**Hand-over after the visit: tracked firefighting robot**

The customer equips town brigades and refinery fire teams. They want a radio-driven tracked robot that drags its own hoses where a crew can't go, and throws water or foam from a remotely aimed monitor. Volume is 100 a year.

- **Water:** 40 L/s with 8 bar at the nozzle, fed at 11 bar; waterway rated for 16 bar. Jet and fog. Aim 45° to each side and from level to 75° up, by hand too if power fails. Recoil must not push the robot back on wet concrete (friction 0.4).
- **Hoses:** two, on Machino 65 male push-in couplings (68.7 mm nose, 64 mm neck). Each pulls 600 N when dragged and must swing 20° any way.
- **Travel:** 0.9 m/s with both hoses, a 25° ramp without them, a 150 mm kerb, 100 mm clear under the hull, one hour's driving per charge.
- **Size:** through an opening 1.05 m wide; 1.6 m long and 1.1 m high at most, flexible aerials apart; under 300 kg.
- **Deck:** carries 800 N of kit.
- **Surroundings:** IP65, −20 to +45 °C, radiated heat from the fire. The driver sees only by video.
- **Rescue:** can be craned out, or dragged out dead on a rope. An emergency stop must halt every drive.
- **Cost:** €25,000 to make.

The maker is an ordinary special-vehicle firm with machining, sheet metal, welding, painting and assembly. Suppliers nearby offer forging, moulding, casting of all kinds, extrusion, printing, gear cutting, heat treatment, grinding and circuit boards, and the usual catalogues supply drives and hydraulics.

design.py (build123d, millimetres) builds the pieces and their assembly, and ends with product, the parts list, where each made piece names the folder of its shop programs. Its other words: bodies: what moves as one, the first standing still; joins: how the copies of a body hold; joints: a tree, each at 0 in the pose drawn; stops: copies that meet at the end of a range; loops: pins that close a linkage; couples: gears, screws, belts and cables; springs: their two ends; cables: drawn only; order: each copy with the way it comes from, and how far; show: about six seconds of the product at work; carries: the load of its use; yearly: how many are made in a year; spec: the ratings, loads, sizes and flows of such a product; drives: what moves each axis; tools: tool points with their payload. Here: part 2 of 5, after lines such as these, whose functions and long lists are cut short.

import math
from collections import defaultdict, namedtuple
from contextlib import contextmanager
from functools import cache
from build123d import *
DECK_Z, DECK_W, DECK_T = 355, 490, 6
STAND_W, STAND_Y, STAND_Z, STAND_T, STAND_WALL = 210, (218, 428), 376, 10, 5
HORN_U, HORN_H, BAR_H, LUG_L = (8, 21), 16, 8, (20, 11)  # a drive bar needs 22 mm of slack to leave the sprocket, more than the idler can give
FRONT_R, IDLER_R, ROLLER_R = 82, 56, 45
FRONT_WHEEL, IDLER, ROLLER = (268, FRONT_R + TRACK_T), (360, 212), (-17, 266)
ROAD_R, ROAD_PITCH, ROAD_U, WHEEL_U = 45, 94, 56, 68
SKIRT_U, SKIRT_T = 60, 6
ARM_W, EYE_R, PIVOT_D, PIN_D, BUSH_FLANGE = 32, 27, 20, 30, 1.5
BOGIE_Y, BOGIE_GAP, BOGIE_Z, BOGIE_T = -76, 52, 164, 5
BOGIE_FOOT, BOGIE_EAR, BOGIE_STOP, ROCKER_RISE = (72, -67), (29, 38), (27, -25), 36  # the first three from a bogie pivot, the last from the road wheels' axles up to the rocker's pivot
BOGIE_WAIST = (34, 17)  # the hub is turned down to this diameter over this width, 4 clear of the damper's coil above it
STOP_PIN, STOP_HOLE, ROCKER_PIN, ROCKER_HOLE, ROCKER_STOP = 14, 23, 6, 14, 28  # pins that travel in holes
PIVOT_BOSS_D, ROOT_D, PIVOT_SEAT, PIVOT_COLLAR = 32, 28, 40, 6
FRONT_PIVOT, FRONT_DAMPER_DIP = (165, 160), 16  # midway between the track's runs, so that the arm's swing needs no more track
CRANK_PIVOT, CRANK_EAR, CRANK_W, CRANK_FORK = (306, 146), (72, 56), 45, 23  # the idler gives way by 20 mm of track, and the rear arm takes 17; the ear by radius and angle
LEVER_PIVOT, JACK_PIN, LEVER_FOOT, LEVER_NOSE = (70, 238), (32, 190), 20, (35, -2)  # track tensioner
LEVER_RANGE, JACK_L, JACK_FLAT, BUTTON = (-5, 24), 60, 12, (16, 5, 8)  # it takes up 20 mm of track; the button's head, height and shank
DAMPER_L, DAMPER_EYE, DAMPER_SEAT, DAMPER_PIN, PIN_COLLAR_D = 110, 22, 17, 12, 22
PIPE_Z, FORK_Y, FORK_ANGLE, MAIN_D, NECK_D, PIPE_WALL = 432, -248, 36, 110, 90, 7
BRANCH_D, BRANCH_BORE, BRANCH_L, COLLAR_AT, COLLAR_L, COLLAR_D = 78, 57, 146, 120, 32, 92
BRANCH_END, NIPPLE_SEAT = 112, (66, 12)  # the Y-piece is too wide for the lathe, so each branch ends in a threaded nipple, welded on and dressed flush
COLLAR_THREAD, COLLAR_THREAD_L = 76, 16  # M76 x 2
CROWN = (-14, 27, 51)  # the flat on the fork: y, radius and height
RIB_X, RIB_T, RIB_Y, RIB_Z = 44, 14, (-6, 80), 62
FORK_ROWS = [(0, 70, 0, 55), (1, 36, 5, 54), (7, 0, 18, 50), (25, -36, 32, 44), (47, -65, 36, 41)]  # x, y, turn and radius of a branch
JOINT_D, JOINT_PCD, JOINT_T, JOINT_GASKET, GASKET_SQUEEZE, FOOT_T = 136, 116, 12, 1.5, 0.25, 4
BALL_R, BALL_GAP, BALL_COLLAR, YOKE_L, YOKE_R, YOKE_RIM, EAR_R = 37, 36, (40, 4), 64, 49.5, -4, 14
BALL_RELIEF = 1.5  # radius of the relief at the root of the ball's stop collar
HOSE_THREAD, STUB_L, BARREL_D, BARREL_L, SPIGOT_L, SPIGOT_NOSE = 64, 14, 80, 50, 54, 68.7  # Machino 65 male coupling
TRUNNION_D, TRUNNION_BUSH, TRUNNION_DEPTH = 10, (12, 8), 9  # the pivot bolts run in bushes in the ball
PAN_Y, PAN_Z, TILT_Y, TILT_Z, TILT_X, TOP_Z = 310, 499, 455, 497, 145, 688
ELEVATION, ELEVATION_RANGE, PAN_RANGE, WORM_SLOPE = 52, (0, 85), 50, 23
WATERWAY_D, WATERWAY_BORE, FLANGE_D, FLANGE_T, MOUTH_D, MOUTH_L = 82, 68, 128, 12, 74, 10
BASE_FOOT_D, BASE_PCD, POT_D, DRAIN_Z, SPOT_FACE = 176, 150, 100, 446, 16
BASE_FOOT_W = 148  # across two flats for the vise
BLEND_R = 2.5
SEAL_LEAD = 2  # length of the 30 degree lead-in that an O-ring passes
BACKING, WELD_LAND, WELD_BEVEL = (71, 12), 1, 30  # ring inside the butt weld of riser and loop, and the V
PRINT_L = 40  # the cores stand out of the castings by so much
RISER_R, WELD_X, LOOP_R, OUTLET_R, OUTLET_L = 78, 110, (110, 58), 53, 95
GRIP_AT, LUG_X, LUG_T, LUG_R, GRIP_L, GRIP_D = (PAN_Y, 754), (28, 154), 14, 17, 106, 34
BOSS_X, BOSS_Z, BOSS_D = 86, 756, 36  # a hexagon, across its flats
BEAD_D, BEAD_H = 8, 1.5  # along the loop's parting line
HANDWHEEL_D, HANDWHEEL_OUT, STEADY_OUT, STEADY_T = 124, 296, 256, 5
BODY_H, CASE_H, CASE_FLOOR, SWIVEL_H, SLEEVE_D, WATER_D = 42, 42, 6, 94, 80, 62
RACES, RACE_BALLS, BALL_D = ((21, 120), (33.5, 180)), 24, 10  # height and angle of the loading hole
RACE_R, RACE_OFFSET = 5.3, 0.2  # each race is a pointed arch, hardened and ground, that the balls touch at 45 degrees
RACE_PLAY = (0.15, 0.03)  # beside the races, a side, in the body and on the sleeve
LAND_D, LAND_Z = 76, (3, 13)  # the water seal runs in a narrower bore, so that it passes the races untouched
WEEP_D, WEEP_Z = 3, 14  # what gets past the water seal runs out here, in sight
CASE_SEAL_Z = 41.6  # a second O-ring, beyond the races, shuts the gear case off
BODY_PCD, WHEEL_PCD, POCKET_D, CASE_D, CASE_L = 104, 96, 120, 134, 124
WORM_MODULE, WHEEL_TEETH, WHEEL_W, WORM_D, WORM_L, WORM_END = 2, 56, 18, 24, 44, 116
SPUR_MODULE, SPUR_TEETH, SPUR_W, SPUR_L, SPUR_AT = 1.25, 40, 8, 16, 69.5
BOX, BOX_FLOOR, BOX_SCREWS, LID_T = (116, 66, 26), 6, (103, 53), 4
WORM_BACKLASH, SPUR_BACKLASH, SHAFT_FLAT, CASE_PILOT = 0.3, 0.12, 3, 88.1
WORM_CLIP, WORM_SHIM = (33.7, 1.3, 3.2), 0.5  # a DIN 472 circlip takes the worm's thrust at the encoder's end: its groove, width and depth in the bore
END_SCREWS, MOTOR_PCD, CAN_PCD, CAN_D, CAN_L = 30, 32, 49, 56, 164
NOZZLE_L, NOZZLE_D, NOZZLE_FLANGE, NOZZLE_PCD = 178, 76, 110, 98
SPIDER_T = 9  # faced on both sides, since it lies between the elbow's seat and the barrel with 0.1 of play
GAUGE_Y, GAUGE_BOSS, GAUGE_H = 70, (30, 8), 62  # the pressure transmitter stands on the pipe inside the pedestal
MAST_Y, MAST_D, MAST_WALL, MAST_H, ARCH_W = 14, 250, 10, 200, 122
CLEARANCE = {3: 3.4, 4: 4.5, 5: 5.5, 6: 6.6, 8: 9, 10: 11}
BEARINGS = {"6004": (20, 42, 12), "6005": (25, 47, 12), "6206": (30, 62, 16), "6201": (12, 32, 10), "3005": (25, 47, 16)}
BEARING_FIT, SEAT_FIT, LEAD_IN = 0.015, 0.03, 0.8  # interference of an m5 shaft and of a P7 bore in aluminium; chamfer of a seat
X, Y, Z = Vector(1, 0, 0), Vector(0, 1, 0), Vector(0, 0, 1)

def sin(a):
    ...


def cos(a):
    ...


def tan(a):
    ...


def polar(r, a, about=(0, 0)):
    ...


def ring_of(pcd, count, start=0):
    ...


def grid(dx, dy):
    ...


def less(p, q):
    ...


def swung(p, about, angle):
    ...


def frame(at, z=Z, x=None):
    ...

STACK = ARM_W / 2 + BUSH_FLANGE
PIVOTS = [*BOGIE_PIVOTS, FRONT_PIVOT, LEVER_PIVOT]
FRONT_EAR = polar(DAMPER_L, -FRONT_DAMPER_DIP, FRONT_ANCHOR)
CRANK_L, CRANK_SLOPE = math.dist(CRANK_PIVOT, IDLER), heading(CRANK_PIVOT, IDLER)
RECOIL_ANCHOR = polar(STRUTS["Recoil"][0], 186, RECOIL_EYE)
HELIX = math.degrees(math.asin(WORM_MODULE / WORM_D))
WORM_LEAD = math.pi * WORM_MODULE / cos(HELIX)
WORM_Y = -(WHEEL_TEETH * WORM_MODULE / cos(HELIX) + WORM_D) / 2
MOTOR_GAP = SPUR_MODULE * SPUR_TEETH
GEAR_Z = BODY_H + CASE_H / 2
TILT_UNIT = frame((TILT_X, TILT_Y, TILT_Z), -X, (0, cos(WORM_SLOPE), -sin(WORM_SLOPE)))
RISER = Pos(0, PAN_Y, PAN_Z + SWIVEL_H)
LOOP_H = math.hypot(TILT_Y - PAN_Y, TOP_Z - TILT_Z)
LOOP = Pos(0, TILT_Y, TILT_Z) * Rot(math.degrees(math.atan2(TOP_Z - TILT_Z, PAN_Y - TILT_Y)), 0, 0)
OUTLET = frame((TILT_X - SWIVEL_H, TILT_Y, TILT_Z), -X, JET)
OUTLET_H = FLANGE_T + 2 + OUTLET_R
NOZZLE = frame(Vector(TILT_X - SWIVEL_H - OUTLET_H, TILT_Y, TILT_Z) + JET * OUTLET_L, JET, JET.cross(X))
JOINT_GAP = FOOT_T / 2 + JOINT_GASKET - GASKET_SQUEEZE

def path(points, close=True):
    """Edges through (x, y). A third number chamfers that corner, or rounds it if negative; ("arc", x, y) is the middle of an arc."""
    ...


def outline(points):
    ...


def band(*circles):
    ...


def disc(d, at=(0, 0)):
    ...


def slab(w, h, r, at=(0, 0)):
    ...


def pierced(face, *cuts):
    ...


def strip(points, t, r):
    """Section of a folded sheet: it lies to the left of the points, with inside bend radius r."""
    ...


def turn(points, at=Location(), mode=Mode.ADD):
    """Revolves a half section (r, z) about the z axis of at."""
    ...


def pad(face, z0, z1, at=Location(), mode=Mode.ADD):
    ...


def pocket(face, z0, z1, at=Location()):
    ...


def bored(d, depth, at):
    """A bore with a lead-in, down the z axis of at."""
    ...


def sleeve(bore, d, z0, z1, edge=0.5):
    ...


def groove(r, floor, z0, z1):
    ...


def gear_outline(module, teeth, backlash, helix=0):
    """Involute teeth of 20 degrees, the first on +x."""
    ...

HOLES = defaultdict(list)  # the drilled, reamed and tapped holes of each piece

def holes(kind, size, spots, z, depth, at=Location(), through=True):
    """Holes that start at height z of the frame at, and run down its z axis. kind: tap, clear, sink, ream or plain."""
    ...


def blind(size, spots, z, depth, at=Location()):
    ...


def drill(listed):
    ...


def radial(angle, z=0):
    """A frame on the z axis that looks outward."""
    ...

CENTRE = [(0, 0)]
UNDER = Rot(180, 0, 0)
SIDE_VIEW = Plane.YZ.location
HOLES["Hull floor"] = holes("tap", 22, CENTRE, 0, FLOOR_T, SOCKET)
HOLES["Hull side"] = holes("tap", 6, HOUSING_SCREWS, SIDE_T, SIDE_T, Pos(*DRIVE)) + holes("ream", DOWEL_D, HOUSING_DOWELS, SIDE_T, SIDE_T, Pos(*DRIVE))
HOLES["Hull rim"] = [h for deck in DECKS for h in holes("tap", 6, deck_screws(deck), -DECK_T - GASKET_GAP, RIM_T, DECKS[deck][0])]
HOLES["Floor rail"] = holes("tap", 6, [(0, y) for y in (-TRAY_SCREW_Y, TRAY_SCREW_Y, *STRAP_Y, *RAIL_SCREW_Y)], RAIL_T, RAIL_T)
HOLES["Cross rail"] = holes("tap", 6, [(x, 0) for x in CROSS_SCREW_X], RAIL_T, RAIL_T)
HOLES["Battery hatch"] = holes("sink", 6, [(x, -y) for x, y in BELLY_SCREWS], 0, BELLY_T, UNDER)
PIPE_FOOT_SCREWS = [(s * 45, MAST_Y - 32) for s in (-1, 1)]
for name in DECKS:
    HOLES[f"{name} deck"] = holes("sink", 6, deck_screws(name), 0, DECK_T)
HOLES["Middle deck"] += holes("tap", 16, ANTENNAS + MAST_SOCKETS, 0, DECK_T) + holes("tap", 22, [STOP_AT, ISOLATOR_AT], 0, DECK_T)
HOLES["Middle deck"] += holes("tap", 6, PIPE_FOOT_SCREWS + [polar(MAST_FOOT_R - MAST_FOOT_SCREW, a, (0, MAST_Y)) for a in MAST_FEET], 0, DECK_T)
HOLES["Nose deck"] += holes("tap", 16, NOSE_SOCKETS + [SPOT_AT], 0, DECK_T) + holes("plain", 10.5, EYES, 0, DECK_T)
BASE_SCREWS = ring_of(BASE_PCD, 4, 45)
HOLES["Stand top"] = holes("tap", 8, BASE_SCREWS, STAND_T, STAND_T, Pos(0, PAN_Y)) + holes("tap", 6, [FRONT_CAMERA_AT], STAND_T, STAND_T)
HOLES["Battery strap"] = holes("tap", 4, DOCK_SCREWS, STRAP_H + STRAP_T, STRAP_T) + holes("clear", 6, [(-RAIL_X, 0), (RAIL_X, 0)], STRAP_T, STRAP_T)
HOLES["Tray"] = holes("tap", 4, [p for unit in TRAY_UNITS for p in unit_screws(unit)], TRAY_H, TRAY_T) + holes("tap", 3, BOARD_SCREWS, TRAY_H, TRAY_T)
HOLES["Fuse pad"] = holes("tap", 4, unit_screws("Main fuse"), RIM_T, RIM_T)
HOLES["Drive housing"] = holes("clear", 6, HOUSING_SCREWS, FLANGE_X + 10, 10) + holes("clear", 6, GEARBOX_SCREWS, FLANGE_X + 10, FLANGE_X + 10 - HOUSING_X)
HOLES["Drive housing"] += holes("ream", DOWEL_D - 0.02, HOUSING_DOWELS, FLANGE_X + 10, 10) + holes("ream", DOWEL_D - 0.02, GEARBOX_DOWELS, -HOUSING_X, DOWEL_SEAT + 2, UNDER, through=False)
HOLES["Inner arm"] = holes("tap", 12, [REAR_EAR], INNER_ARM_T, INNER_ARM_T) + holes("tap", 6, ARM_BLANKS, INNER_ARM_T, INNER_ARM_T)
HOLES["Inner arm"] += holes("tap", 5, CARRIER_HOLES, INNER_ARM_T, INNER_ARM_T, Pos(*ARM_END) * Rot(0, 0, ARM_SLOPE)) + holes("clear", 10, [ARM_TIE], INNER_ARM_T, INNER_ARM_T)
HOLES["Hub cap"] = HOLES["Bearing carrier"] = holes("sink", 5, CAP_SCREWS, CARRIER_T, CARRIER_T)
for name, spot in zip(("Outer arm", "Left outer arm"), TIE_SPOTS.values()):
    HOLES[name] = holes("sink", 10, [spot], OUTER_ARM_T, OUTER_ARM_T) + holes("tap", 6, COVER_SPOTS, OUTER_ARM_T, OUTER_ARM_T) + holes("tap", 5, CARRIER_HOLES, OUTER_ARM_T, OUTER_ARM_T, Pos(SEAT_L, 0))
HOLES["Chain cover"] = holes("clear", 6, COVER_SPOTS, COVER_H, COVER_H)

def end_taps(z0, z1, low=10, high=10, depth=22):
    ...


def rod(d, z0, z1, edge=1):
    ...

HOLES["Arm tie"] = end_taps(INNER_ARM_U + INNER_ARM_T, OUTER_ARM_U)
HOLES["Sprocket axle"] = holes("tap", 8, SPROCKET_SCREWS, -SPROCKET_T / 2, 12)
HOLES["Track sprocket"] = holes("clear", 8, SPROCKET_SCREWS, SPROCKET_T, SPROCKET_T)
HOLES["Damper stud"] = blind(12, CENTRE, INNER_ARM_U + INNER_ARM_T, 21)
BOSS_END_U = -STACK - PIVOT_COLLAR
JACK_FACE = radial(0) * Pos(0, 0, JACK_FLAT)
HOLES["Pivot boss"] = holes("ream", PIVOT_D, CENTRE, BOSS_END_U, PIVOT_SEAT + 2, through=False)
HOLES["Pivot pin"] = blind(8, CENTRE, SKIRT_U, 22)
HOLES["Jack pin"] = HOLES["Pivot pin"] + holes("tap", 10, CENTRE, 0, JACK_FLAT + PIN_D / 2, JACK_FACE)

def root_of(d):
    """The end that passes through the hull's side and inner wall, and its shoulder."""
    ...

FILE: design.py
@cache
def make_pivot_pin():
    tight, free, start = PIVOT_D / 2 + 0.025, PIVOT_D / 2 - 0.03, BOSS_END_U - PIVOT_SEAT
    with BuildPart() as pin:
        turn([(0, start), (tight, start, 1), (tight, BOSS_END_U), (PIN_D / 2, BOSS_END_U, 0.5), (PIN_D / 2, -STACK, 0.5), (free, -STACK), (free, SKIRT_U, 1), (0, SKIRT_U)])
        drill(HOLES["Pivot pin"])
    return pin.part


def jack_flat():
    return slab(24, 44, 6.5)


def jack_pin_section():
    return [*root_of(PIN_D), (PIN_D / 2, SKIRT_U, 1), (0, SKIRT_U)]


@cache
def make_jack_pin():
    with BuildPart() as pin:
        turn(jack_pin_section(), Rot(0, 0, 90))
        pocket(jack_flat(), 0, PIN_D, JACK_FACE)
        drill(HOLES["Jack pin"])
    return pin.part


@cache
def make_pivot_spacer():
    with BuildPart() as spacer:
        turn(sleeve(PIVOT_D + 0.2, PIN_D, STACK + 0.2, SKIRT_U))
    return spacer.part


def play_angle(radius, pin, hole):
    """How far an arm turns each way before the hole in it meets the pin."""
    return 2 * math.degrees(math.asin((hole - pin) / 4 / radius))


BOGIE_PLAY, ROCKER_PLAY = play_angle(math.hypot(*BOGIE_STOP), STOP_PIN, STOP_HOLE), play_angle(ROCKER_STOP, ROCKER_PIN, ROCKER_HOLE)
BOGIE_TOE = (BOGIE_FOOT[0], BOGIE_FOOT[1] - ROCKER_STOP)
HOLES["Bogie plate"] = [h for d, at in ((12, BOGIE_FOOT), (DAMPER_PIN, BOGIE_EAR), (ROCKER_PIN - 0.02, BOGIE_TOE)) for h in holes("ream", d, [at], BOGIE_T, BOGIE_T)]


@cache
def make_bogie_plate():
    with BuildPart() as plate:
        pad(band((0, 0, 25), (14, -36, 16), (34, -84, -22), (*BOGIE_TOE, 9), (*BOGIE_FOOT, 14), (58, 0, -16), (*BOGIE_EAR, 12)), 0, BOGIE_T)
        Hole(19.1)
        with Locations(Rot(0, 0, -BOGIE_PLAY) * Pos(*BOGIE_STOP)):
            Hole(STOP_HOLE / 2)
        drill(HOLES["Bogie plate"])
    return plate.part


@cache
def make_bogie_stop():
    with BuildPart() as pin:
        turn([(0, STACK - 1), (STOP_PIN / 2, STACK - 1, 1), (STOP_PIN / 2, STACK + BOGIE_T + 1.5), (10, STACK + BOGIE_T + 6), (10, SKIRT_U, 1), (0, SKIRT_U)])
    return pin.part


@cache
def make_bogie_hub():
    shoulder, (waist, flat) = 21, (size / 2 for size in BOGIE_WAIST)
    half = [(11.5, ARM_W / 2, 0.5), (15.5, ARM_W / 2), (15.5, STACK + BOGIE_T), (19, STACK + BOGIE_T, 0.5), (19, STACK), (shoulder, STACK), (shoulder, flat + shoulder - waist), (waist, flat)]
    with BuildPart() as hub:
        turn(half + [(r, -z, *edge) for r, z, *edge in half[::-1]])
    return hub.part


WHEEL_SEAT, WHEEL_CLIP, BEARING_GAP = BEARINGS["6004"][1] - SEAT_FIT, (44.5, 1.85), ARM_W - 2 * BEARINGS["6004"][2]


def pivot_bore(d, width=ARM_W, at=(0, 0)):
    for face in (Location(), UNDER):
        bored(d, width, Pos(*at) * face * Pos(0, 0, width / 2))


def wheel_seat(at, width=ARM_W):
    """One bore for two 6004 bearings; each is pressed in from its side, up to a DIN 472 circlip."""
    pivot_bore(WHEEL_SEAT, width, at)
    for z in (-BEARING_GAP / 2, BEARING_GAP / 2 - WHEEL_CLIP[1]):
        pocket(disc(WHEEL_CLIP[0], at), z, z + WHEEL_CLIP[1])


ROCKER_SEATS = [(way * ROAD_PITCH / 2, -ROCKER_RISE) for way in (-1, 1)]
PIVOT_BUSH, ROCKER_BUSH, STEADY_BUSH = (20, 23, 16.5, 30, BUSH_FLANGE), (12, 14, 15, 20, 1), (12, 14, 9, 20, 1)
HOLES["Rocker"] = holes("ream", ROCKER_BUSH[1], CENTRE, ARM_W / 2, ARM_W) + holes("plain", ROCKER_HOLE, [(0, -ROCKER_STOP)], ARM_W / 2, ARM_W)


def rocker_outline():
    return band((*ROCKER_SEATS[0], EYE_R), (0, -ROCKER_RISE - 50, -36), (*ROCKER_SEATS[1], EYE_R), (0, 0, 15))


@cache
def make_rocker():
    with BuildPart() as rocker:
        pad(rocker_outline(), -ARM_W / 2, ARM_W / 2)
        for at in ROCKER_SEATS:
            wheel_seat(at)
        drill(HOLES["Rocker"])
        pivot_bore(ROCKER_BUSH[1])
    return rocker.part


FRONT_SEAT, FRONT_KNUCKLE, *FRONT_EARS = (less(p, FRONT_PIVOT) for p in (FRONT_WHEEL, CRANK_PIVOT, FRONT_EAR, RECOIL_ANCHOR))
HOLES["Front arm"] = holes("ream", PIVOT_BUSH[1], [(0, 0), FRONT_KNUCKLE], ARM_W / 2, ARM_W) + holes("tap", 12, FRONT_EARS, ARM_W / 2, ARM_W)


def front_arm_outline():
    return band((0, 0, 22), (*FRONT_SEAT, EYE_R), (*FRONT_KNUCKLE, 19), (88, 40, -26), *[(*p, 13) for p in FRONT_EARS])


def front_arm_window():
    return band((42, 4, 15), (88, -14, 11))


@cache
def make_front_arm():
    with BuildPart() as arm:
        pad(pierced(front_arm_outline(), front_arm_window()), -ARM_W / 2, ARM_W / 2)
        wheel_seat(FRONT_SEAT)
        drill(HOLES["Front arm"])
        for at in ((0, 0), FRONT_KNUCKLE):
            pivot_bore(PIVOT_BUSH[1], at=at)
    return arm.part


CRANK_BORE, FORK_W = PIVOT_D - SEAT_FIT, 2 * STACK + 0.2
HOLES["Idler crank"] = holes("tap", 12, [polar(*CRANK_EAR)], ARM_W / 2, ARM_W)


def idler_crank_outline():
    return band((0, 0, 18), (CRANK_L, 0, EYE_R), (*polar(*CRANK_EAR), 13))


def crank_ear_relief():
    return disc(60, polar(CRANK_EAR[0] + 6, CRANK_EAR[1] + 6))


@cache
def make_idler_crank():
    with BuildPart() as crank:
        pad(idler_crank_outline(), -CRANK_W / 2, CRANK_W / 2)
        pocket(slab(2 * CRANK_FORK, 200, 1), -FORK_W / 2, FORK_W / 2)  # the fork takes the front arm
        for z in (ARM_W / 2, -CRANK_W / 2):
            pocket(crank_ear_relief(), z, z + (CRANK_W - ARM_W) / 2)
        wheel_seat((CRANK_L, 0), CRANK_W)
        pivot_bore(CRANK_BORE, CRANK_W)
        drill(HOLES["Idler crank"])
    return crank.part


LEVER_SEAT, LEVER_JACK = less(ROLLER, LEVER_PIVOT), JACK_PIN[0] - LEVER_PIVOT[0]
LEVER_BUTTON = frame((LEVER_JACK + 3, -LEVER_FOOT, 0), -Y)
HOLES["Roller lever"] = holes("ream", PIVOT_BUSH[1], CENTRE, ARM_W / 2, ARM_W) + holes("tap", 12, [LEVER_NOSE], ARM_W / 2, ARM_W) + holes("ream", BUTTON[2], CENTRE, 0, 10, LEVER_BUTTON, through=False)


def roller_lever_outline():
    return band((*LEVER_SEAT, EYE_R), (LEVER_JACK - 12, 10 - LEVER_FOOT, 10), (0, 0, LEVER_FOOT), (*LEVER_NOSE, 12))


@cache
def make_roller_lever():
    with BuildPart() as lever:
        pad(roller_lever_outline(), -ARM_W / 2, ARM_W / 2)
        wheel_seat(LEVER_SEAT)
        drill(HOLES["Roller lever"])
        pivot_bore(PIVOT_BUSH[1])
    return lever.part


AXLE_U, ROAD_SEAT_U, WHEEL_SEAT_U = 36, 44, WHEEL_U - 4
HOLES["Wheel axle"] = end_taps(-AXLE_U, AXLE_U)


@cache
def make_wheel_axle():
    with BuildPart() as axle:
        turn(rod(BEARINGS["6004"][0] - 0.01, -AXLE_U, AXLE_U))
        drill(HOLES["Wheel axle"])
    return axle.part


def wheel_section(r, face, seat):
    """Half of a paired wheel: the track's guide horns pass between the two halves."""
    bore, nose = BEARINGS["6004"][0], ARM_W / 2
    return [(bore / 2 + 0.02, nose, 0.5), (13, nose), (13, HORN_U[1] + 3), (r, HORN_U[1] + 3, 2), (r, face, 2), (r - 9, face), (r - 13, seat), (5.5, seat), (5.5, AXLE_U + 1), (bore / 2 + 0.02, AXLE_U + 1)]


@cache
def make_road_wheel():
    with BuildPart() as wheel:
        turn(wheel_section(ROAD_R, ROAD_U, ROAD_SEAT_U))
    return wheel.part


@cache
def make_upper_roller():
    with BuildPart() as wheel:
        turn(wheel_section(ROLLER_R, WHEEL_U, WHEEL_SEAT_U))
    return wheel.part


@cache
def make_idler_wheel():
    with BuildPart() as wheel:
        turn(wheel_section(IDLER_R, WHEEL_U, WHEEL_SEAT_U))
    return wheel.part


@cache
def make_front_wheel():
    with BuildPart() as wheel:
        turn(wheel_section(FRONT_R, WHEEL_U, WHEEL_SEAT_U))
    return wheel.part


SKIRT_SUNK = [*PIVOTS[1:], JACK_PIN]
HOLES["Right skirt"] = holes("sink", 8, SKIRT_SUNK, SKIRT_T, SKIRT_T)
HOLES["Left skirt"] = holes("sink", 8, [(-y, z) for y, z in SKIRT_SUNK], SKIRT_T, SKIRT_T)


def skirt_outline():
    notch, arch = ROLLER_R + 4, FRONT_R + 16
    low, high = (swung(ROLLER, LEVER_PIVOT, -a) for a in LEVER_RANGE)
    swept = (FRONT_WHEEL[0] + 6, FRONT_WHEEL[1] + 12)  # middle of the front wheel's travel
    return pierced(outline([(-156, 240, -6), (-142, 200, -20), (-144, 132, -12), (-122, 114, -20), (-36, 114), (-28, 100, -4), (4, 100, -20), polar(arch, 172, swept), ("arc", *polar(arch, 140, swept)), polar(arch, 105, swept),
                            (243, 276, -8), polar(notch, -4, high), polar(notch, -26, low), ("arc", *polar(notch, 250, low)), polar(notch, 168, low), polar(notch, 155, ROLLER)]), disc(CLEARANCE[8], PIVOTS[0]))


@cache
def make_right_skirt():
    with BuildPart() as skirt:
        pad(skirt_outline(), 0, SKIRT_T)
        drill(HOLES["Right skirt"])
    return skirt.part


@cache
def make_left_skirt():
    with BuildPart() as skirt:
        add(make_right_skirt())
        mirror(about=Plane.YZ, mode=Mode.REPLACE)
    return skirt.part


# Inlet and main pipe. Each casting is a body less a cored passage; its mouths are machined.
def bend(d, points):
    """A round bar of diameter d along a path in the XY plane."""
    line = path(points, close=False)
    return Solid.sweep(Plane(line @ 0, x_dir=Z, z_dir=line % 0) * disc(d), line)


def spun(points, at=Location()):
    return Solid.revolve(Plane.XZ * outline(points), 360, Axis.Z).moved(at)


def drafted(face, height, at, scale_by):
    """A boss on the frame at, whose top is its foot scaled about the foot's middle."""
    middle = face.center()
    top = Pos(middle + Z * height) * scale(Pos(-middle) * face, (*scale_by, 1), about=(0, 0, 0), mode=Mode.PRIVATE).face()
    return Solid.make_loft([face.outer_wire(), top.outer_wire()], ruled=True).moved(at)


def flange(at, d=FLANGE_D, pipe=WATERWAY_D):
    """A cast flange that looks along the z axis of at, its face on z = 0."""
    return spun([(0, 0), (d / 2, 0), (d / 2, -FLANGE_T, -2), (pipe / 2 + 2, -FLANGE_T - 3), (pipe / 2 - 6, -FLANGE_T - 12), (0, -FLANGE_T - 12)], at)


def blend(casting, where=lambda p: True):
    """Rounds the inside corners of a casting."""
    beside, corners = defaultdict(list), []
    for face in casting.faces():
        for edge in face.edges():
            beside[edge].append(face)
    for edge, faces in beside.items():
        a, b = faces[0].normal_at(edge @ 0.5), faces[-1].normal_at(edge @ 0.5)
        if a.get_angle(b) > 20 and where(edge @ 0.5) and casting.is_inside(edge @ 0.5 + (a - b).normalized() * 0.3):
            corners.append(edge)
    fillet(corners, BLEND_R)


def mouth(at, depth=MOUTH_L):
    turn([(0, 1), (MOUTH_D / 2 + 2, 1), (MOUTH_D / 2, -1), (MOUTH_D / 2, -depth), (0, -depth)], at, Mode.SUBTRACT)


def weld_end(at, d=WATERWAY_D, backing=BACKING):
    """A pipe's end, bored for what backs the weld and bevelled."""
    root, rim = backing[0] / 2 + WELD_LAND, d / 2 + 1
    pocket(disc(backing[0]), -backing[1] / 2, 1, at)
    turn([(root, 0), (rim, (root - rim) * tan(WELD_BEVEL)), (2 * rim - root, 0)], at * Rot(0, 0, 40), Mode.SUBTRACT)


@cache
def make_backing_ring():
    with BuildPart() as ring:
        turn(sleeve(WATERWAY_BORE - 2, BACKING[0] - 0.1, 0.1 - BACKING[1] / 2, BACKING[1] / 2 - 0.1))
    return ring.part


FORK_L = MAST_Y - JOINT_GAP - FORK_Y
FORK_JOINT = frame((0, FORK_L, 0), Y, X)
BRANCHES = {s: frame((0, 0, 0), (s * sin(FORK_ANGLE), -cos(FORK_ANGLE), 0), (cos(FORK_ANGLE), s * sin(FORK_ANGLE), 0)) for s in (1, -1)}
JOINT_SCREWS = ring_of(JOINT_PCD, 6)
BRANCH_SEAT, VALVE_D, VALVE_L = 72, 62, 14
DRAIN_BOSS = (28, 4)
FORK_DRAIN = Pos(0, 92, -MAIN_D / 2 - DRAIN_BOSS[1]) * UNDER  # a faced boss at the lowest place
HOLES["Y-piece"] = holes("clear", 8, JOINT_SCREWS, 0, JOINT_T, FORK_JOINT) + holes("tap", 16, CENTRE, 0, DRAIN_BOSS[1] + PIPE_WALL + 2, FORK_DRAIN)


def fork(wall):
    """The trunk and the two branches that flow out of it, so far under the skin."""
    r, neck, (_, start, *_), last = MAIN_D / 2 - wall, NECK_D / 2 - wall, FORK_ROWS[0], BRANCHES[1] * Pos(0, 0, BRANCH_END) * Rot(0, 0, 180)
    rings = [frame((x, y, 0), (sin(a), -cos(a), 0), (-cos(a), -sin(a), 0)) * disc(2 * (row_r - wall)) for x, y, a, row_r in FORK_ROWS] + [last * disc(BRANCH_D - 2 * wall)]
    half = Solid.make_loft([ring.outer_wire() for ring in rings]).split(Plane.YZ)
    return [half, half.mirror(Plane.YZ), spun([(0, start), (r, start), (r, 150), (neck, 205), (neck, FORK_L), (0, FORK_L)], frame((0, 0, 0), Y, -Z))]


@cache
def y_piece_body():
    neck, back = NECK_D / 2, FORK_L - JOINT_T
    with BuildPart() as body:
        add(fork(0))
        turn([(0, back - 9), (neck - 1, back - 9), (neck + 4, back - 3), (neck + 4, back), (JOINT_D / 2, back), (JOINT_D / 2, FORK_L), (0, FORK_L)], frame((0, 0, 0), Y, -Z))
        turn([(0, -10), (DRAIN_BOSS[0] / 2 + 1, -10), (DRAIN_BOSS[0] / 2, 0), (0, 0)], FORK_DRAIN)
        for s in (-1, 1):
            add(drafted(slab(RIB_T + 2, RIB_Y[1] - RIB_Y[0] + 5, 4, (s * (RIB_X - 2), sum(RIB_Y) / 2)), RIB_Z - 14, Pos(0, 0, 14), (0.8, 0.95)))
        pad(outline([(0, -30), (-40, -108), ("arc", 0, -96), (40, -108)]), -5, 5)  # web in the crotch
        blend(body.part, lambda p: p.Y < back - 1 and (p.Y > RIB_Y[0] - 20 or abs(p.Z) < 6 and abs(p.X) < 40))
        turn([(0, 20), (CROWN[1] + 14, 20), (CROWN[1], CROWN[2], -6), (0, CROWN[2])], Pos(0, CROWN[0]) * Rot(0, 0, 60))
    return body.part


@cache
def y_piece_passage():
    with BuildPart() as passage:
        add(fork(PIPE_WALL + 1))
        pad(disc(NECK_D - 2 * PIPE_WALL), 150, FORK_L + PRINT_L, frame((0, 0, 0), Y, -Z))
        for at in BRANCHES.values():
            pad(disc(BRANCH_BORE), BRANCH_END, BRANCH_END + PRINT_L, at * Rot(0, 0, -90))
    return passage.part


@cache
def make_y_piece():
    with BuildPart() as piece:
        add(y_piece_body())
        add(y_piece_passage(), mode=Mode.SUBTRACT)
        for at in BRANCHES.values():
            weld_end(at * Pos(0, 0, BRANCH_END), BRANCH_D, NIPPLE_SEAT)
        drill(HOLES["Y-piece"])
    return piece.part

@cache
def make_inlet_nipple():
    r, crest, land, pilot, root = BRANCH_D / 2, COLLAR_THREAD / 2, BRANCH_SEAT / 2, NIPPLE_SEAT[0] / 2 - 0.05, NIPPLE_SEAT[0] / 2 + WELD_LAND
    start, tip, floor = BRANCH_END - NIPPLE_SEAT[1] / 2 + 0.2, COLLAR_AT + COLLAR_THREAD_L, BRANCH_L - VALVE_L
    with BuildPart() as nipple:
        turn([(BRANCH_BORE / 2, start, 1.5), (pilot, start, 0.5), (pilot, BRANCH_END), (root, BRANCH_END), (r, BRANCH_END + (r - root) * tan(WELD_BEVEL)), (r, COLLAR_AT), (crest - 1.5, COLLAR_AT), (crest - 1.5, COLLAR_AT + 3.5),
              (crest, COLLAR_AT + 3.5, 1), (crest, tip, 1.3), (land, tip), (land, BRANCH_L - SEAL_LEAD), (land - SEAL_LEAD * tan(30), BRANCH_L), (VALVE_D / 2, BRANCH_L, 0.5), (VALVE_D / 2, floor), (BRANCH_BORE / 2, floor)])
    return nipple.part


@cache
def make_pipe_gasket():
    with BuildPart() as gasket:
        pad(pierced(disc(JOINT_D), disc(NECK_D - 2 * PIPE_WALL)), 0, JOINT_GASKET)
        with Locations(*JOINT_SCREWS):
            Hole(CLEARANCE[8] / 2)
    return gasket.part


@cache
def make_pipe_foot():
    high, r = PIPE_Z - DECK_Z, JOINT_D / 2
    with BuildPart() as foot:
        pad(strip([(-46, 0), (FOOT_T / 2, 0), (FOOT_T / 2, high + r + 1)], FOOT_T, FOOT_T), -r, r, SIDE_VIEW)
        pad(pierced(outline([(-r, -high), (r, -high), (r, 0), ("arc", 0, r), (-r, 0)]), disc(NECK_D - 2 * PIPE_WALL), *[disc(CLEARANCE[10], p) for p in JOINT_SCREWS]), -50, 50, frame((0, 0, high), -Y, X), Mode.INTERSECT)
        for x, y in PIPE_FOOT_SCREWS:
            pocket(disc(CLEARANCE[6], (x, y - MAST_Y)), 0, FOOT_T)
    return foot.part


def hose_stub(z, way=1):
    """Male M64 x 2 from a shoulder at z, with its relief; the points run from the shoulder to the tip."""
    r = HOSE_THREAD / 2
    return [(r - 1.5, z), (r - 1.5, z + way * 3.5), (r, z + way * 3.5, 1), (r, z + way * STUB_L, 1.3)]


def hose_socket(z, way=1):
    """Female M64 x 2 from a mouth at z, with room for an O-ring at its floor; the points run from the floor to the mouth."""
    r, floor = HOSE_THREAD / 2, z + way * (STUB_L + 2.4)
    return [(r + 0.25, floor), (r + 0.25, floor - way * 4), (r, floor - way * 4), (r, z)]


COLLAR_SEAL, COLLAR_RELIEF = BRANCH_L - 4, COLLAR_AT + COLLAR_THREAD_L - 2


@cache
def make_inlet_collar():
    seat, crest, end = BRANCH_SEAT / 2 + 0.05, COLLAR_THREAD / 2, COLLAR_AT + COLLAR_L
    with BuildPart() as collar:
        turn([(crest, COLLAR_AT + 0.5), (COLLAR_D / 2, COLLAR_AT + 0.5, 1), (COLLAR_D / 2, end, 1.5), *hose_stub(end), (26, end + STUB_L), (26, BRANCH_L), (seat, BRANCH_L), *groove(seat, seat + 2.35, COLLAR_SEAL + 2, COLLAR_SEAL - 2),
              (seat, COLLAR_RELIEF + 4, 0.5), (crest + 0.25, COLLAR_RELIEF + 4), (crest + 0.25, COLLAR_RELIEF), (crest, COLLAR_RELIEF)])
    return collar.part


BALL_SEAL_Z, EAR_SEAT, NECK_R, CLAMP_Z = -11.5, YOKE_R - 1, 36, -48
HOLES["Gimbal yoke"] = [h for a in (0, 180) for h in holes("tap", 12, CENTRE, EAR_SEAT, EAR_SEAT - BALL_R, radial(a))]


def yoke_section():
    """The cup follows the ball within 0.1 on both sides of the O-ring's groove."""
    cup = BALL_R + 0.1
    on_cup = lambda z: (math.sqrt(cup**2 - z**2), z)
    dry, wet, floor = BALL_SEAL_Z + 2, BALL_SEAL_Z - 2, BALL_R + 0.6
    return [(NECK_R, -YOKE_L, 0.5), *groove(NECK_R, 39, -YOKE_L + 6, -YOKE_L + 9), (NECK_R, -32), ("arc", 40, -24), (42, -16), (45, -16), (YOKE_R, -8), (YOKE_R, EAR_R), (cup, EAR_R), (cup, 0), ("arc", *on_cup(dry / 2)), on_cup(dry), (floor, dry), (floor, wet),
            on_cup(wet), ("arc", *polar(cup, -35)), (26, -math.sqrt(cup**2 - 26**2)), (26, STUB_L + 2.4 - YOKE_L), *hose_socket(-YOKE_L)]


def yoke_ear_line():
    """Seen along the pivots: x runs along the yoke's axis."""
    return [(YOKE_RIM, -55), (YOKE_RIM, -EAR_R - 8), ("arc", *polar(9, 132, (YOKE_RIM + 9, -EAR_R - 8))), (2, -EAR_R + 0.5), ("arc", EAR_R - 0.5, 0), (2, EAR_R - 0.5), ("arc", *polar(9, -132, (YOKE_RIM + 9, EAR_R + 8))), (YOKE_RIM, EAR_R + 8), (YOKE_RIM, 55)]


@cache
def make_gimbal_yoke():
    with BuildPart() as yoke:
        turn(yoke_section())
        pocket(outline([*yoke_ear_line(), (30, 55), (30, -55)]), -55, 55, radial(0))
        for a in (0, 180):
            pocket(slab(2 * EAR_R + 2, 40, 1), EAR_SEAT, 55, radial(a))
        drill(HOLES["Gimbal yoke"])
    return yoke.part


TRUNNIONS = [radial(a, z) * Pos(0, 0, BALL_R) for a, z in ((0, 0), (180, 0), (90, BALL_GAP), (270, BALL_GAP))]
BALL_SWING = math.degrees(math.atan2((BALL_GAP - BALL_COLLAR[1]) / 2, BALL_COLLAR[0]) - math.asin(YOKE_RIM / math.hypot(BALL_COLLAR[0], (BALL_GAP - BALL_COLLAR[1]) / 2)))


@cache
def make_double_ball():
    """The collar's flanks are cones that lie flat on the yokes' rims at the ends of the swing."""
    neck, root = (BALL_GAP - BALL_COLLAR[1]) / 2, polar(BALL_R, BALL_SWING + math.degrees(math.asin(YOKE_RIM / BALL_R)))
    r, z = polar(BALL_RELIEF, BALL_SWING - 90, root)
    relief = [(math.sqrt(BALL_R**2 - (z - BALL_RELIEF) ** 2), z - BALL_RELIEF), (r, z - BALL_RELIEF), ("arc", r - BALL_RELIEF, z), root]
    half = [(24, -math.sqrt(BALL_R**2 - 25**2)), (25, -math.sqrt(BALL_R**2 - 25**2)), ("arc", BALL_R, 0), *relief, (BALL_COLLAR[0], neck)]
    with BuildPart() as ball:
        turn(half + [(*p[:-1], BALL_GAP - p[-1]) for p in half[::-1]], Rot(0, 0, 45))
        for at in TRUNNIONS:
            pocket(disc(TRUNNION_BUSH[0]), -TRUNNION_DEPTH, 1, at)
    return ball.part


@cache
def make_coupling_barrel():
    r = BARREL_D / 2
    with BuildPart() as barrel:
        turn([(26, -STUB_L), *hose_stub(0, -1)[::-1], (r - 2, 0, 1), (r - 2, 5), (r, 5, 1), (r, BARREL_L, 1.5), *hose_socket(BARREL_L, -1)[::-1], (26, BARREL_L - STUB_L - 2.4)])
    return barrel.part


@cache
def make_coupling_spigot():
    r, nose = HOSE_THREAD / 2, SPIGOT_L - 15
    with BuildPart() as spigot:
        turn([(27, -STUB_L), *hose_stub(0, -1)[::-1], (r, 0), (r, nose), (SPIGOT_NOSE / 2, nose), (SPIGOT_NOSE / 2, SPIGOT_L, -2), (29, SPIGOT_L), (27, SPIGOT_L - 12)])
    return spigot.part


PUSH_RING_L = 27


@cache
def make_push_ring():
    with BuildPart() as ring:
        turn([(HOSE_THREAD / 2 + 0.15, 0, 0.5), (46, 0, 0.8), (46, 3.5, 0.8), (SPIGOT_NOSE / 2 + 0.5, 3.5, -1.5), (SPIGOT_NOSE / 2 + 0.5, PUSH_RING_L, 0.5), (HOSE_THREAD / 2 + 0.15, PUSH_RING_L)])
    return ring.part


# Monitor castings
BODY_SCREWS, WHEEL_SCREWS, NOZZLE_SCREWS = ring_of(BODY_PCD, 6, 30), ring_of(WHEEL_PCD, 6, 30), ring_of(NOZZLE_PCD, 6, 30)
BASE_JOINT = frame((0, MAST_Y + JOINT_GAP - PAN_Y, PIPE_Z), -Y, X)
BASE_TOP, DRAIN = Pos(0, 0, PAN_Z), frame((POT_D / 2 + 10, 0, DRAIN_Z), X, Y)
LOW_DRAIN = frame((-BASE_FOOT_W / 2 - 2, 0, PIPE_Z - NECK_D / 2 + PIPE_WALL + 4), -X, -Y)  # its bore reaches below the pipe's, to the floor of the pot
POT_FLOOR, BASE_SEAT_Z = LOW_DRAIN.position.Z - 6.5, STAND_Z + 10
GAUGE = Pos(0, GAUGE_Y - PAN_Y, PIPE_Z + NECK_D / 2 + GAUGE_BOSS[1])
HOLES["Base elbow"] = holes("tap", 8, JOINT_SCREWS, 0, JOINT_T + 3, BASE_JOINT) + holes("tap", 6, BODY_SCREWS, 0, FLANGE_T + 3, BASE_TOP) + holes("clear", 8, BASE_SCREWS, BASE_SEAT_Z, 10) + holes("tap", 16, CENTRE, 0, 19, DRAIN)
HOLES["Base elbow"] += blind(16, CENTRE, 0, 14, LOW_DRAIN) + holes("plain", 14, CENTRE, 0, 52, LOW_DRAIN, through=False) + holes("tap", 16, CENTRE, 0, GAUGE_BOSS[1] + PIPE_WALL + 1, GAUGE)


@cache
def base_elbow_body():
    r = POT_D / 2
    with BuildPart() as body:
        turn([(0, STAND_Z), (BASE_FOOT_D / 2, STAND_Z), (BASE_FOOT_D / 2, STAND_Z + 11, -3), (r + 4, STAND_Z + 16, -12), (r, PIPE_Z - 10), (r, PAN_Z - 16, -3), (FLANGE_D / 2, PAN_Z - FLANGE_T, -2), (FLANGE_D / 2, PAN_Z), (0, PAN_Z)], Rot(0, 0, 90))
        Box(BASE_FOOT_W, BASE_FOOT_D + 2, 2 * PAN_Z + 2, mode=Mode.INTERSECT)
        add(flange(BASE_JOINT * Rot(0, 0, 90), JOINT_D, NECK_D))
        pad(disc(NECK_D), BASE_JOINT.position.Y + 5, 0, frame((0, 0, PIPE_Z), Y, X))
        turn([(0, -25), (19, -25), (17, 0), (0, 0)], DRAIN)
        turn([(0, -14), (GAUGE_BOSS[0] / 2 + 1, -14), (GAUGE_BOSS[0] / 2, 0), (0, 0)], GAUGE * Rot(0, 0, 90))
        blend(body.part)
        turn([(0, -40), (21.5, -40), (21, -30), (15, -22, -6), (14, 0), (0, 0)], LOW_DRAIN)
    return body.part


@cache
def base_elbow_passage():
    r = POT_D / 2 - PIPE_WALL
    with BuildPart() as passage:
        turn([(0, POT_FLOOR), (r, POT_FLOOR, -14), (r, PAN_Z - 34), (WATERWAY_BORE / 2, PAN_Z - 16), (WATERWAY_BORE / 2, PAN_Z + PRINT_L), (0, PAN_Z + PRINT_L)], Rot(0, 0, 90))
        pad(disc(NECK_D - 2 * PIPE_WALL), BASE_JOINT.position.Y - PRINT_L, 0, frame((0, 0, PIPE_Z), Y, Z))
    return passage.part


@cache
def make_base_elbow():
    with BuildPart() as elbow:
        add(base_elbow_body())
        add(base_elbow_passage(), mode=Mode.SUBTRACT)
        mouth(BASE_TOP)
        for at in BASE_SCREWS:
            pocket(disc(SPOT_FACE, at), BASE_SEAT_Z, BASE_SEAT_Z + 20)
        drill(HOLES["Base elbow"])
    return elbow.part


def lug(at):
    """A grip lug, tapering both ways from the XY plane of at; the grip's axis is at's x axis and the root lies toward -y."""
    side = outline([(-LUG_R - 6, -54), (LUG_R + 6, -54), (LUG_R, 0), ("arc", 0, LUG_R), (-LUG_R, 0)])
    with BuildPart() as part:
        pad(side, -LUG_T, LUG_T, frame((0, 0, 0), X, -Z))
        pad(outline([(-LUG_T / 2 - 0.5, 0), (-LUG_T / 2 + 0.5, -30), (LUG_T / 2 - 0.5, -30), (LUG_T / 2 + 0.5, 0), (LUG_T / 2 - 0.5, 30), (-LUG_T / 2 + 0.5, 30)]), -40, 60, frame((0, 0, 0), -Y, X), Mode.INTERSECT)
    return part.part.solid().moved(at)


UPRIGHT = Plane.XZ.location
RISER_H = TOP_Z - RISER.position.Z
RISER_MOUTH, RISER_END = UNDER, frame((WELD_X, 0, RISER_H), X, Y)
SPRINKLER_BOSS = Pos(BOSS_X, 0, BOSS_Z - RISER.position.Z)
GRIP_SEATS = {-1: frame((LUG_X[0] - LUG_T / 2 + 2, *GRIP_AT), -X, Y), 1: frame((LUG_X[1] + LUG_T / 2 - 2, *GRIP_AT), X, Y)}
RISER_GRIP, LOOP_GRIP = RISER.inverse() * GRIP_SEATS[-1], LOOP.inverse() * GRIP_SEATS[1]
TILT_WORM = TILT_UNIT * frame((0, WORM_Y, GEAR_Z), -X, -Y)  # z runs back to the handwheel
STEADY = TILT_WORM * Pos(0, 0, STEADY_OUT)
RISER_STEADY, STEADY_SCREWS = RISER.inverse() * STEADY, [(38, -12), (38, 12)]
HOLES["Riser elbow"] = holes("tap", 5, WHEEL_SCREWS, 0, FLANGE_T + 3, RISER_MOUTH) + holes("tap", 22, CENTRE, 0, BOSS_Z - TOP_Z - 30, SPRINKLER_BOSS) + holes("tap", 8, CENTRE, 0, LUG_T, RISER_GRIP) + blind(5, STEADY_SCREWS, 0, 9, RISER_STEADY)


def riser_line(past=0):
    return [(0, -past), (0, RISER_H, -RISER_R), (WELD_X + past, RISER_H)]


@cache
def riser_elbow_body():
    root = RISER_STEADY * Pos(STEADY_SCREWS[0][0], 0)
    with BuildPart() as body:
        add(bend(WATERWAY_D, riser_line()).moved(UPRIGHT))
        add(flange(RISER_MOUTH))
        add(lug(RISER.inverse() * Pos(LUG_X[0], *GRIP_AT) * UPRIGHT))
        pad(outline([(*p, -5) for p in ring_of(BOSS_D / cos(30), 6)]), -45, 0, SPRINKLER_BOSS)
        add(drafted(slab(46, 32, 8), 45, frame((root.position.X, -20, root.position.Z), -Y, X), (0.9, 0.86)))
        blend(body.part)
    return body.part


@cache
def riser_elbow_passage():
    return bend(WATERWAY_BORE, riser_line(PRINT_L)).moved(UPRIGHT)


@cache
def make_riser_elbow():
    with BuildPart() as elbow:
        add(riser_elbow_body())
        add(riser_elbow_passage(), mode=Mode.SUBTRACT)
        mouth(RISER_MOUTH)
        weld_end(RISER_END)
        pocket(disc(GRIP_D + 4), 0, 4, RISER_GRIP)
        pocket(slab(70, 90, 1, (STEADY_SCREWS[0][0], 0)), 0, 50, RISER_STEADY)
        drill(HOLES["Riser elbow"])
    return elbow.part


LOOP_MOUTH, LOOP_END = LOOP.inverse() * TILT_UNIT, frame((WELD_X, LOOP_H, 0), -X, Y)
LOOP_OUT = WELD_X + LOOP_R[0] + 2
LOOP_DRAIN = frame((*polar(LOOP_R[1] + WATERWAY_D / 2 + 9, -52, (LOOP_OUT - LOOP_R[1], LOOP_R[1])), 0), (*polar(1, -52), 0), Z)
HOLES["Loop"] = holes("tap", 6, BODY_SCREWS, 0, FLANGE_T + 3, LOOP_MOUTH) + holes("tap", 8, CENTRE, 0, LUG_T, LOOP_GRIP) + holes("tap", 16, CENTRE, 0, 18, LOOP_DRAIN)


def loop_line(past=0):
    return [(WELD_X - past, LOOP_H), (LOOP_OUT, LOOP_H, -LOOP_R[0]), (LOOP_OUT, 0, -LOOP_R[1]), (TILT_X - past, 0)]


def loop_bead():
    out = (WATERWAY_D - BEAD_D) / 2 + BEAD_H
    upper = lambda a: polar(LOOP_R[0] + out, a, (LOOP_OUT - LOOP_R[0], LOOP_H - LOOP_R[0]))
    lower = lambda a: polar(LOOP_R[1] + out, a, (LOOP_OUT - LOOP_R[1], LOOP_R[1]))
    return [upper(60), ("arc", *upper(30)), upper(0), lower(0), ("arc", *lower(-18)), lower(-36)]


@cache
def loop_lug():
    return lug(LOOP.inverse() * Pos(LUG_X[1], *GRIP_AT) * UPRIGHT)


@cache
def loop_body():
    with BuildPart() as body:
        add(bend(WATERWAY_D, loop_line()))
        add(flange(frame((TILT_X, 0, 0), -X, Y)))
        add(loop_lug())
        add(spun([(0, -22), (18, -22), (16, 0), (0, 0)], LOOP_DRAIN))
        blend(body.part)
        add(bend(BEAD_D, loop_bead()))
    return body.part


@cache
def loop_passage():
    return bend(WATERWAY_BORE, loop_line(PRINT_L))


@cache
def make_loop():
    with BuildPart() as loop:
        add(loop_body())
        add(loop_passage(), mode=Mode.SUBTRACT)
        mouth(LOOP_MOUTH)
        weld_end(LOOP_END)
        pocket(disc(GRIP_D + 4), 0, 4, LOOP_GRIP)
        drill(HOLES["Loop"])
    return loop.part


OUTLET_MOUTH, OUTLET_END = OUTLET.inverse() * TILT_UNIT * Pos(0, 0, SWIVEL_H) * UNDER, OUTLET.inverse() * NOZZLE
HOLES["Outlet elbow"] = holes("tap", 5, WHEEL_SCREWS, 0, FLANGE_T + 3, OUTLET_MOUTH) + holes("tap", 5, NOZZLE_SCREWS, 0, FLANGE_T + 3, OUTLET_END)


def outlet_line(past=0):
    return [(0, -past), (0, OUTLET_H, -OUTLET_R), (OUTLET_L + past, OUTLET_H)]


@cache
def outlet_elbow_body():
    with BuildPart() as body:
        add(bend(WATERWAY_D, outlet_line()).moved(UPRIGHT))
        add(flange(UNDER))
        add(flange(frame((OUTLET_L, 0, OUTLET_H), X, Z), NOZZLE_FLANGE))
        blend(body.part)
    return body.part


@cache
def outlet_elbow_passage():
    return bend(WATERWAY_BORE, outlet_line(PRINT_L)).moved(UPRIGHT)


@cache
def make_outlet_elbow():
    with BuildPart() as elbow:
        add(outlet_elbow_body())
        add(outlet_elbow_passage(), mode=Mode.SUBTRACT)
        mouth(OUTLET_MOUTH)
        mouth(OUTLET_END, MOUTH_L + SPIDER_T)
        drill(HOLES["Outlet elbow"])
    return elbow.part


@cache
def make_grip():
    r, beads = GRIP_D / 2, 5
    step = (GRIP_L - 14) / beads
    knobs = [p for k in range(beads) for p in ((r - 4, 4 + k * step), ("arc", r - 0.5, 4 + (k + 0.5) * step))]
    with BuildPart() as grip:
        turn([(4.5, 0), (r - 2, 0), (r - 2, 3), *knobs, (r - 4, GRIP_L - 10), (r, GRIP_L - 7), (r, GRIP_L, -2), (10, GRIP_L), (8.5, GRIP_L - 5), (8.5, 16), (4.5, 16)])
        for at in ring_of(GRIP_D + 3, 8, 22.5):
            pocket(disc(9, at), 5, GRIP_L - 11)
    return grip.part


SPRINKLER_H, SPRINKLER_R, SPRINKLER_SLOT = 106, 34, (93, 96)
SPRINKLER_SEAT, SPRAY_FROM, SPRAY_DIP = 85, 24, 35  # eight jets strike the deflector, and leave the slot as a cone of spray that meets the floor 1.3 m out
SPRAY_RISE = (SPRINKLER_R - SPRAY_FROM) * tan(SPRAY_DIP)
ROSE_Z = SPRINKLER_SEAT + 8
STEM_H = SPRINKLER_SLOT[1] + SPRAY_RISE - ROSE_Z
HOLES["Sprinkler cap"] = holes("plain", 2, ring_of(28, 8), 0, 8) + blind(4, CENTRE, STEM_H, 10)
HOLES["Deflector"] = holes("sink", 4, CENTRE, SPRINKLER_H, SPRINKLER_H - ROSE_Z - STEM_H)


@cache
def make_sprinkler_body():
    lip = SPRINKLER_SLOT[0]
    with BuildPart() as body:
        turn([(7, -12), (11, -12, 1), *groove(11, 9.8, -3, 0)[:3], (22, 0, 1), (26, 10), (26, 22), (33, 22, 1), (33, 27, 1), (29, 27), (29, 82), (SPRINKLER_R, 82, 1), (SPRINKLER_R, lip), (SPRAY_FROM, lip + SPRAY_RISE),
              (21, lip + SPRAY_RISE, 0.5), *groove(21, 22.25, ROSE_Z + 1.9, ROSE_Z), (21, SPRINKLER_SEAT), (18.5, SPRINKLER_SEAT), (18.5, 18), (7, 18)])
    return body.part


@cache
def make_sprinkler_cap():
    with BuildPart() as cap:
        turn([(0, -8), (20.95, -8, 0.5), (20.95, 0, 0.5), (7, 0), (7, STEM_H, 0.5), (0, STEM_H)])
        drill(HOLES["Sprinkler cap"])
    return cap.part


def deflector_section():
    rim = SPRINKLER_SLOT[1]
    return [(0, rim + SPRAY_RISE), (SPRAY_FROM - 1, rim + SPRAY_RISE), (SPRINKLER_R - 1, rim), (SPRINKLER_R, rim), (SPRINKLER_R, SPRINKLER_H, 2), (0, SPRINKLER_H)]


@cache
def make_deflector():
    with BuildPart() as deflector:
        turn(deflector_section())
        drill(HOLES["Deflector"])
    return deflector.part


# Swivel and worm drive
def race(r, z, way, stock=0):
    """A ball race cut from radius r, outward or inward."""
    arc, centre = RACE_R - stock, SLEEVE_D / 2 - way * RACE_OFFSET
    lip, touch = math.sqrt(arc**2 - (r - centre) ** 2) - RACE_OFFSET, arc * sin(45)
    flank = lambda side: ("arc", centre + way * touch, z + side * (touch - RACE_OFFSET))
    return [(r, z + way * lip), flank(way), (centre + way * math.sqrt(arc**2 - RACE_OFFSET**2), z), flank(-way), (r, z - way * lip)]


def spigot(z, way):
    """A 74 mm pilot with its O-ring groove; the points run from the shoulder at z to the tip."""
    r = MOUTH_D / 2 - 0.05
    return [(r, z), *groove(r, r - 2.35, z + way * 3, z + way * 7), (r, z + way * (MOUTH_L - 0.1), 0.8), (WATER_D / 2, z + way * (MOUTH_L - 0.1))]


GREASE_AT = (0, sum(z for z, _ in RACES) / 2)
HOLES["Swivel body"] = holes("clear", 6, BODY_SCREWS, BODY_H, BODY_H) + [h for z, a in RACES for h in holes("tap", 12, CENTRE, FLANGE_D / 2, (FLANGE_D - SLEEVE_D) / 2, radial(a, z))]
HOLES["Swivel body"] += holes("tap", 6, CENTRE, FLANGE_D / 2, (FLANGE_D - SLEEVE_D) / 2, radial(*GREASE_AT))
HOLES["Swivel body"] += holes("plain", WEEP_D, CENTRE, FLANGE_D / 2, (FLANGE_D - SLEEVE_D) / 2 + 0.1, radial(90 - WORM_SLOPE, WEEP_Z), through=False)  # at the bottom of the tilt swivel


def swivel_bore(stock=0):
    """From the top down to the floor, with so much left for grinding."""
    bore, land, (floor, step) = SLEEVE_D / 2 + RACE_PLAY[0], LAND_D / 2 + 0.1 - stock, LAND_Z
    return [(bore, BODY_H + 3, 1), *[p for z, _ in RACES[::-1] for p in race(bore, z, 1, stock)], (bore, step), (land + SEAL_LEAD * tan(30) + stock, step), (land, step - SEAL_LEAD - stock * tan(60)), (land, floor)]


def swivel_body_section(stock=0):
    r = FLANGE_D / 2
    return [*spigot(0, -1)[::-1], (r, 0, 1), *groove(r, r - 2, 8, 11), (r, BODY_H, 1), (44, BODY_H), (44, BODY_H + 3, 0.5), *swivel_bore(stock), (WATER_D / 2, LAND_Z[0])]


@cache
def make_swivel_body():
    with BuildPart() as body:
        turn(swivel_body_section(), Rot(0, 0, 15))
        drill(HOLES["Swivel body"])
    return body.part


CASE_TOP, WHEEL_TOP = BODY_H + CASE_H, GEAR_Z + WHEEL_W / 2
NOSE_SEAL_Z, DUST_SEAL_Z = 7.5, CASE_TOP - 4
HOLES["Swivel sleeve"] = holes("clear", 5, WHEEL_SCREWS, SWIVEL_H, SWIVEL_H - WHEEL_TOP)


def swivel_sleeve_section(stock=0):
    r, nose, lid, rim, (tip, step) = SLEEVE_D / 2 - RACE_PLAY[1], LAND_D / 2, POCKET_D / 2 - 0.1, CASE_D / 2 - 1, (z + 0.5 for z in LAND_Z)
    return [(WATER_D / 2, tip), (nose, tip, 0.5), *groove(nose, nose - 2.3, NOSE_SEAL_Z - 2, NOSE_SEAL_Z + 2), (nose, step), (r, step, 1.2), *[p for z, _ in RACES for p in race(r, z, -1, stock)],
            *groove(r, r - 2.25, CASE_SEAL_Z - 2, CASE_SEAL_Z + 2), (r, WHEEL_TOP), (52.5, WHEEL_TOP), (52.5, CASE_TOP - 8),
            (lid, CASE_TOP - 8, 0.8), *groove(lid, lid - 2.3, DUST_SEAL_Z - 2, DUST_SEAL_Z + 2), (lid, CASE_TOP + 0.5), (rim, CASE_TOP + 0.5, 1), (rim, SWIVEL_H, 1), *spigot(SWIVEL_H, 1)]


@cache
def make_swivel_sleeve():
    with BuildPart() as part:
        turn(swivel_sleeve_section())
        drill(HOLES["Swivel sleeve"])
    return part.part


CASE_ENDS = {way: frame((way * CASE_L / 2, WORM_Y, GEAR_Z), X * way, -Y) for way in (1, -1)}
HOLES["Gear case"] = holes("sink", 6, BODY_SCREWS, BODY_H + CASE_FLOOR, CASE_FLOOR) + [h for at in CASE_ENDS.values() for h in blind(4, grid(END_SCREWS, END_SCREWS), 0, 9, at)]


def gear_case_outline():
    w, edge = CASE_L / 2, WORM_Y - CASE_H / 2
    y = -math.sqrt((CASE_D / 2) ** 2 - w**2)
    return outline([(-w, y), (-w, edge), (w, edge), (w, y), ("arc", 0, CASE_D / 2)])


@cache
def make_gear_case():
    r, (clip, wide, deep) = POCKET_D / 2, WORM_CLIP
    with BuildPart() as case:
        pad(gear_case_outline(), BODY_H, CASE_TOP)
        turn([(0, BODY_H + CASE_FLOOR), (r, BODY_H + CASE_FLOOR), (r, CASE_TOP - SEAL_LEAD), (r + SEAL_LEAD * tan(30), CASE_TOP), (0, CASE_TOP)], mode=Mode.SUBTRACT)
        pocket(disc(CASE_PILOT), BODY_H, CASE_TOP)
        for at in CASE_ENDS.values():
            bored(BEARINGS["6201"][1], CASE_L, at)
        pocket(disc(clip), -deep - wide, -deep, CASE_ENDS[1])
        drill(HOLES["Gear case"])
    return case.part


HOLES["Worm wheel"] = holes("clear", 5, WHEEL_SCREWS, WHEEL_W / 2, WHEEL_W)


@cache
def make_worm_wheel():
    # a helical ring of case-hardened steel on the hardened worm, as in a slewing drive: it turns under 2 rpm in molybdenum grease, and its
    # flanks bear 1630 MPa at the rated torque and 2060 at the peak on one tooth, where they may bear 2400 for their 100000 passes
    twist = math.degrees(WHEEL_W * tan(HELIX) / (-WORM_Y - WORM_D / 2))
    with BuildPart() as wheel:
        add(Solid.extrude_linear_with_rotation(Pos(0, 0, -WHEEL_W / 2) * Rot(0, 0, -twist / 2) * gear_outline(WORM_MODULE, WHEEL_TEETH, WORM_BACKLASH, HELIX), (0, 0, 0), Z * WHEEL_W, twist))
        pocket(disc(SLEEVE_D), -WHEEL_W, WHEEL_W)
        drill(HOLES["Worm wheel"])
    return wheel.part


WORM_ROOT, WORM_TIP = WORM_D / 2 - 1.25 * WORM_MODULE, WORM_D / 2 + WORM_MODULE
ENCODER_END, FAR_BEARING = CASE_L / 2 + 14, sum(WORM_CLIP[1:]) + WORM_SHIM
HUB_L = 18
WORM_FLATS = [(SPUR_AT + 5, SPUR_AT + SPUR_L + 1), (WORM_END - HUB_L, WORM_END), (-ENCODER_END, -CASE_L / 2)]  # round between the first two, for the lid's seal

def worm_section():
    half, near = WORM_L / 2, CASE_L / 2 - BEARINGS["6201"][2]
    end = lambda way, seat, tip: [(WORM_TIP, way * (half + 9 - WORM_TIP)), (9, way * half), (9, way * seat), (6, way * seat), (6, way * CASE_L / 2, 0.5), (3.99, way * CASE_L / 2), (3.99, way * tip, 0.5), (0, way * tip)]
    return end(-1, near - FAR_BEARING, ENCODER_END)[::-1] + end(1, near, WORM_END)


def worm_gap(r):
    """Half the width of the worm's groove at a radius."""
    return WORM_LEAD / 4 + (r - WORM_D / 2) * tan(20)


@cache
def make_worm():
    space = Plane.XZ * outline([(r, way * worm_gap(r)) for r, way in ((WORM_ROOT, -1), (WORM_TIP + 0.5, -1), (WORM_TIP + 0.5, 1), (WORM_ROOT, 1))])
    one_turn = Solid.sweep(space, Wire([Edge.make_helix(WORM_LEAD, WORM_LEAD, WORM_D / 2)]), is_frenet=True)
    with BuildPart() as worm:
        turn(worm_section(), Rot(0, 0, 100))
        for k in range(-4, 4):
            add(Pos(0, 0, k * WORM_LEAD) * one_turn, mode=Mode.SUBTRACT, clean=False)
        for z0, z1 in WORM_FLATS:
            pocket(slab(4, 10, 0.5, (SHAFT_FLAT + 2, 0)), z0, z1)
        drill(HOLES["Worm"])
    return worm.part


SPUR_PHASE, SPUR_SCREW_Z = 90 / SPUR_TEETH, SPUR_L - 4
HOLES["Spur gear"] = holes("ream", 8, CENTRE, SPUR_L, SPUR_L) + holes("tap", 5, CENTRE, 10, 6, radial(-SPUR_PHASE, SPUR_SCREW_Z))


def spur_gear_section():
    r = SPUR_MODULE * (SPUR_TEETH / 2 + 1)
    return [(0, 0), (r, 0), (r, SPUR_W), (10, SPUR_W), (10, SPUR_L, 0.5), (0, SPUR_L)]


@cache
def make_spur_gear():
    with BuildPart() as gear:
        turn(spur_gear_section())
        pad(gear_outline(SPUR_MODULE, SPUR_TEETH, SPUR_BACKLASH), 0, SPUR_L, mode=Mode.INTERSECT)
        drill(HOLES["Spur gear"])
    return gear.part


MOTOR_AT, BOX_BORES = Pos(MOTOR_GAP, 0), [(25, (0, 0)), (25.1, (MOTOR_GAP, 0))]
LID_SCREWS = [(x + MOTOR_GAP / 2, y) for x, y in grid(*BOX_SCREWS)]
MOTOR_SCREWS, CAN_SCREWS = ring_of(MOTOR_PCD, 4, 45), ring_of(CAN_PCD, 4)
HOLES["Spur box"] = holes("sink", 4, grid(END_SCREWS, END_SCREWS), BOX_FLOOR, BOX_FLOOR) + holes("sink", 4, MOTOR_SCREWS, BOX_FLOOR, BOX_FLOOR, MOTOR_AT) + holes("sink", 3, CAN_SCREWS, BOX_FLOOR, BOX_FLOOR, MOTOR_AT) + blind(4, LID_SCREWS, BOX[2], 9)
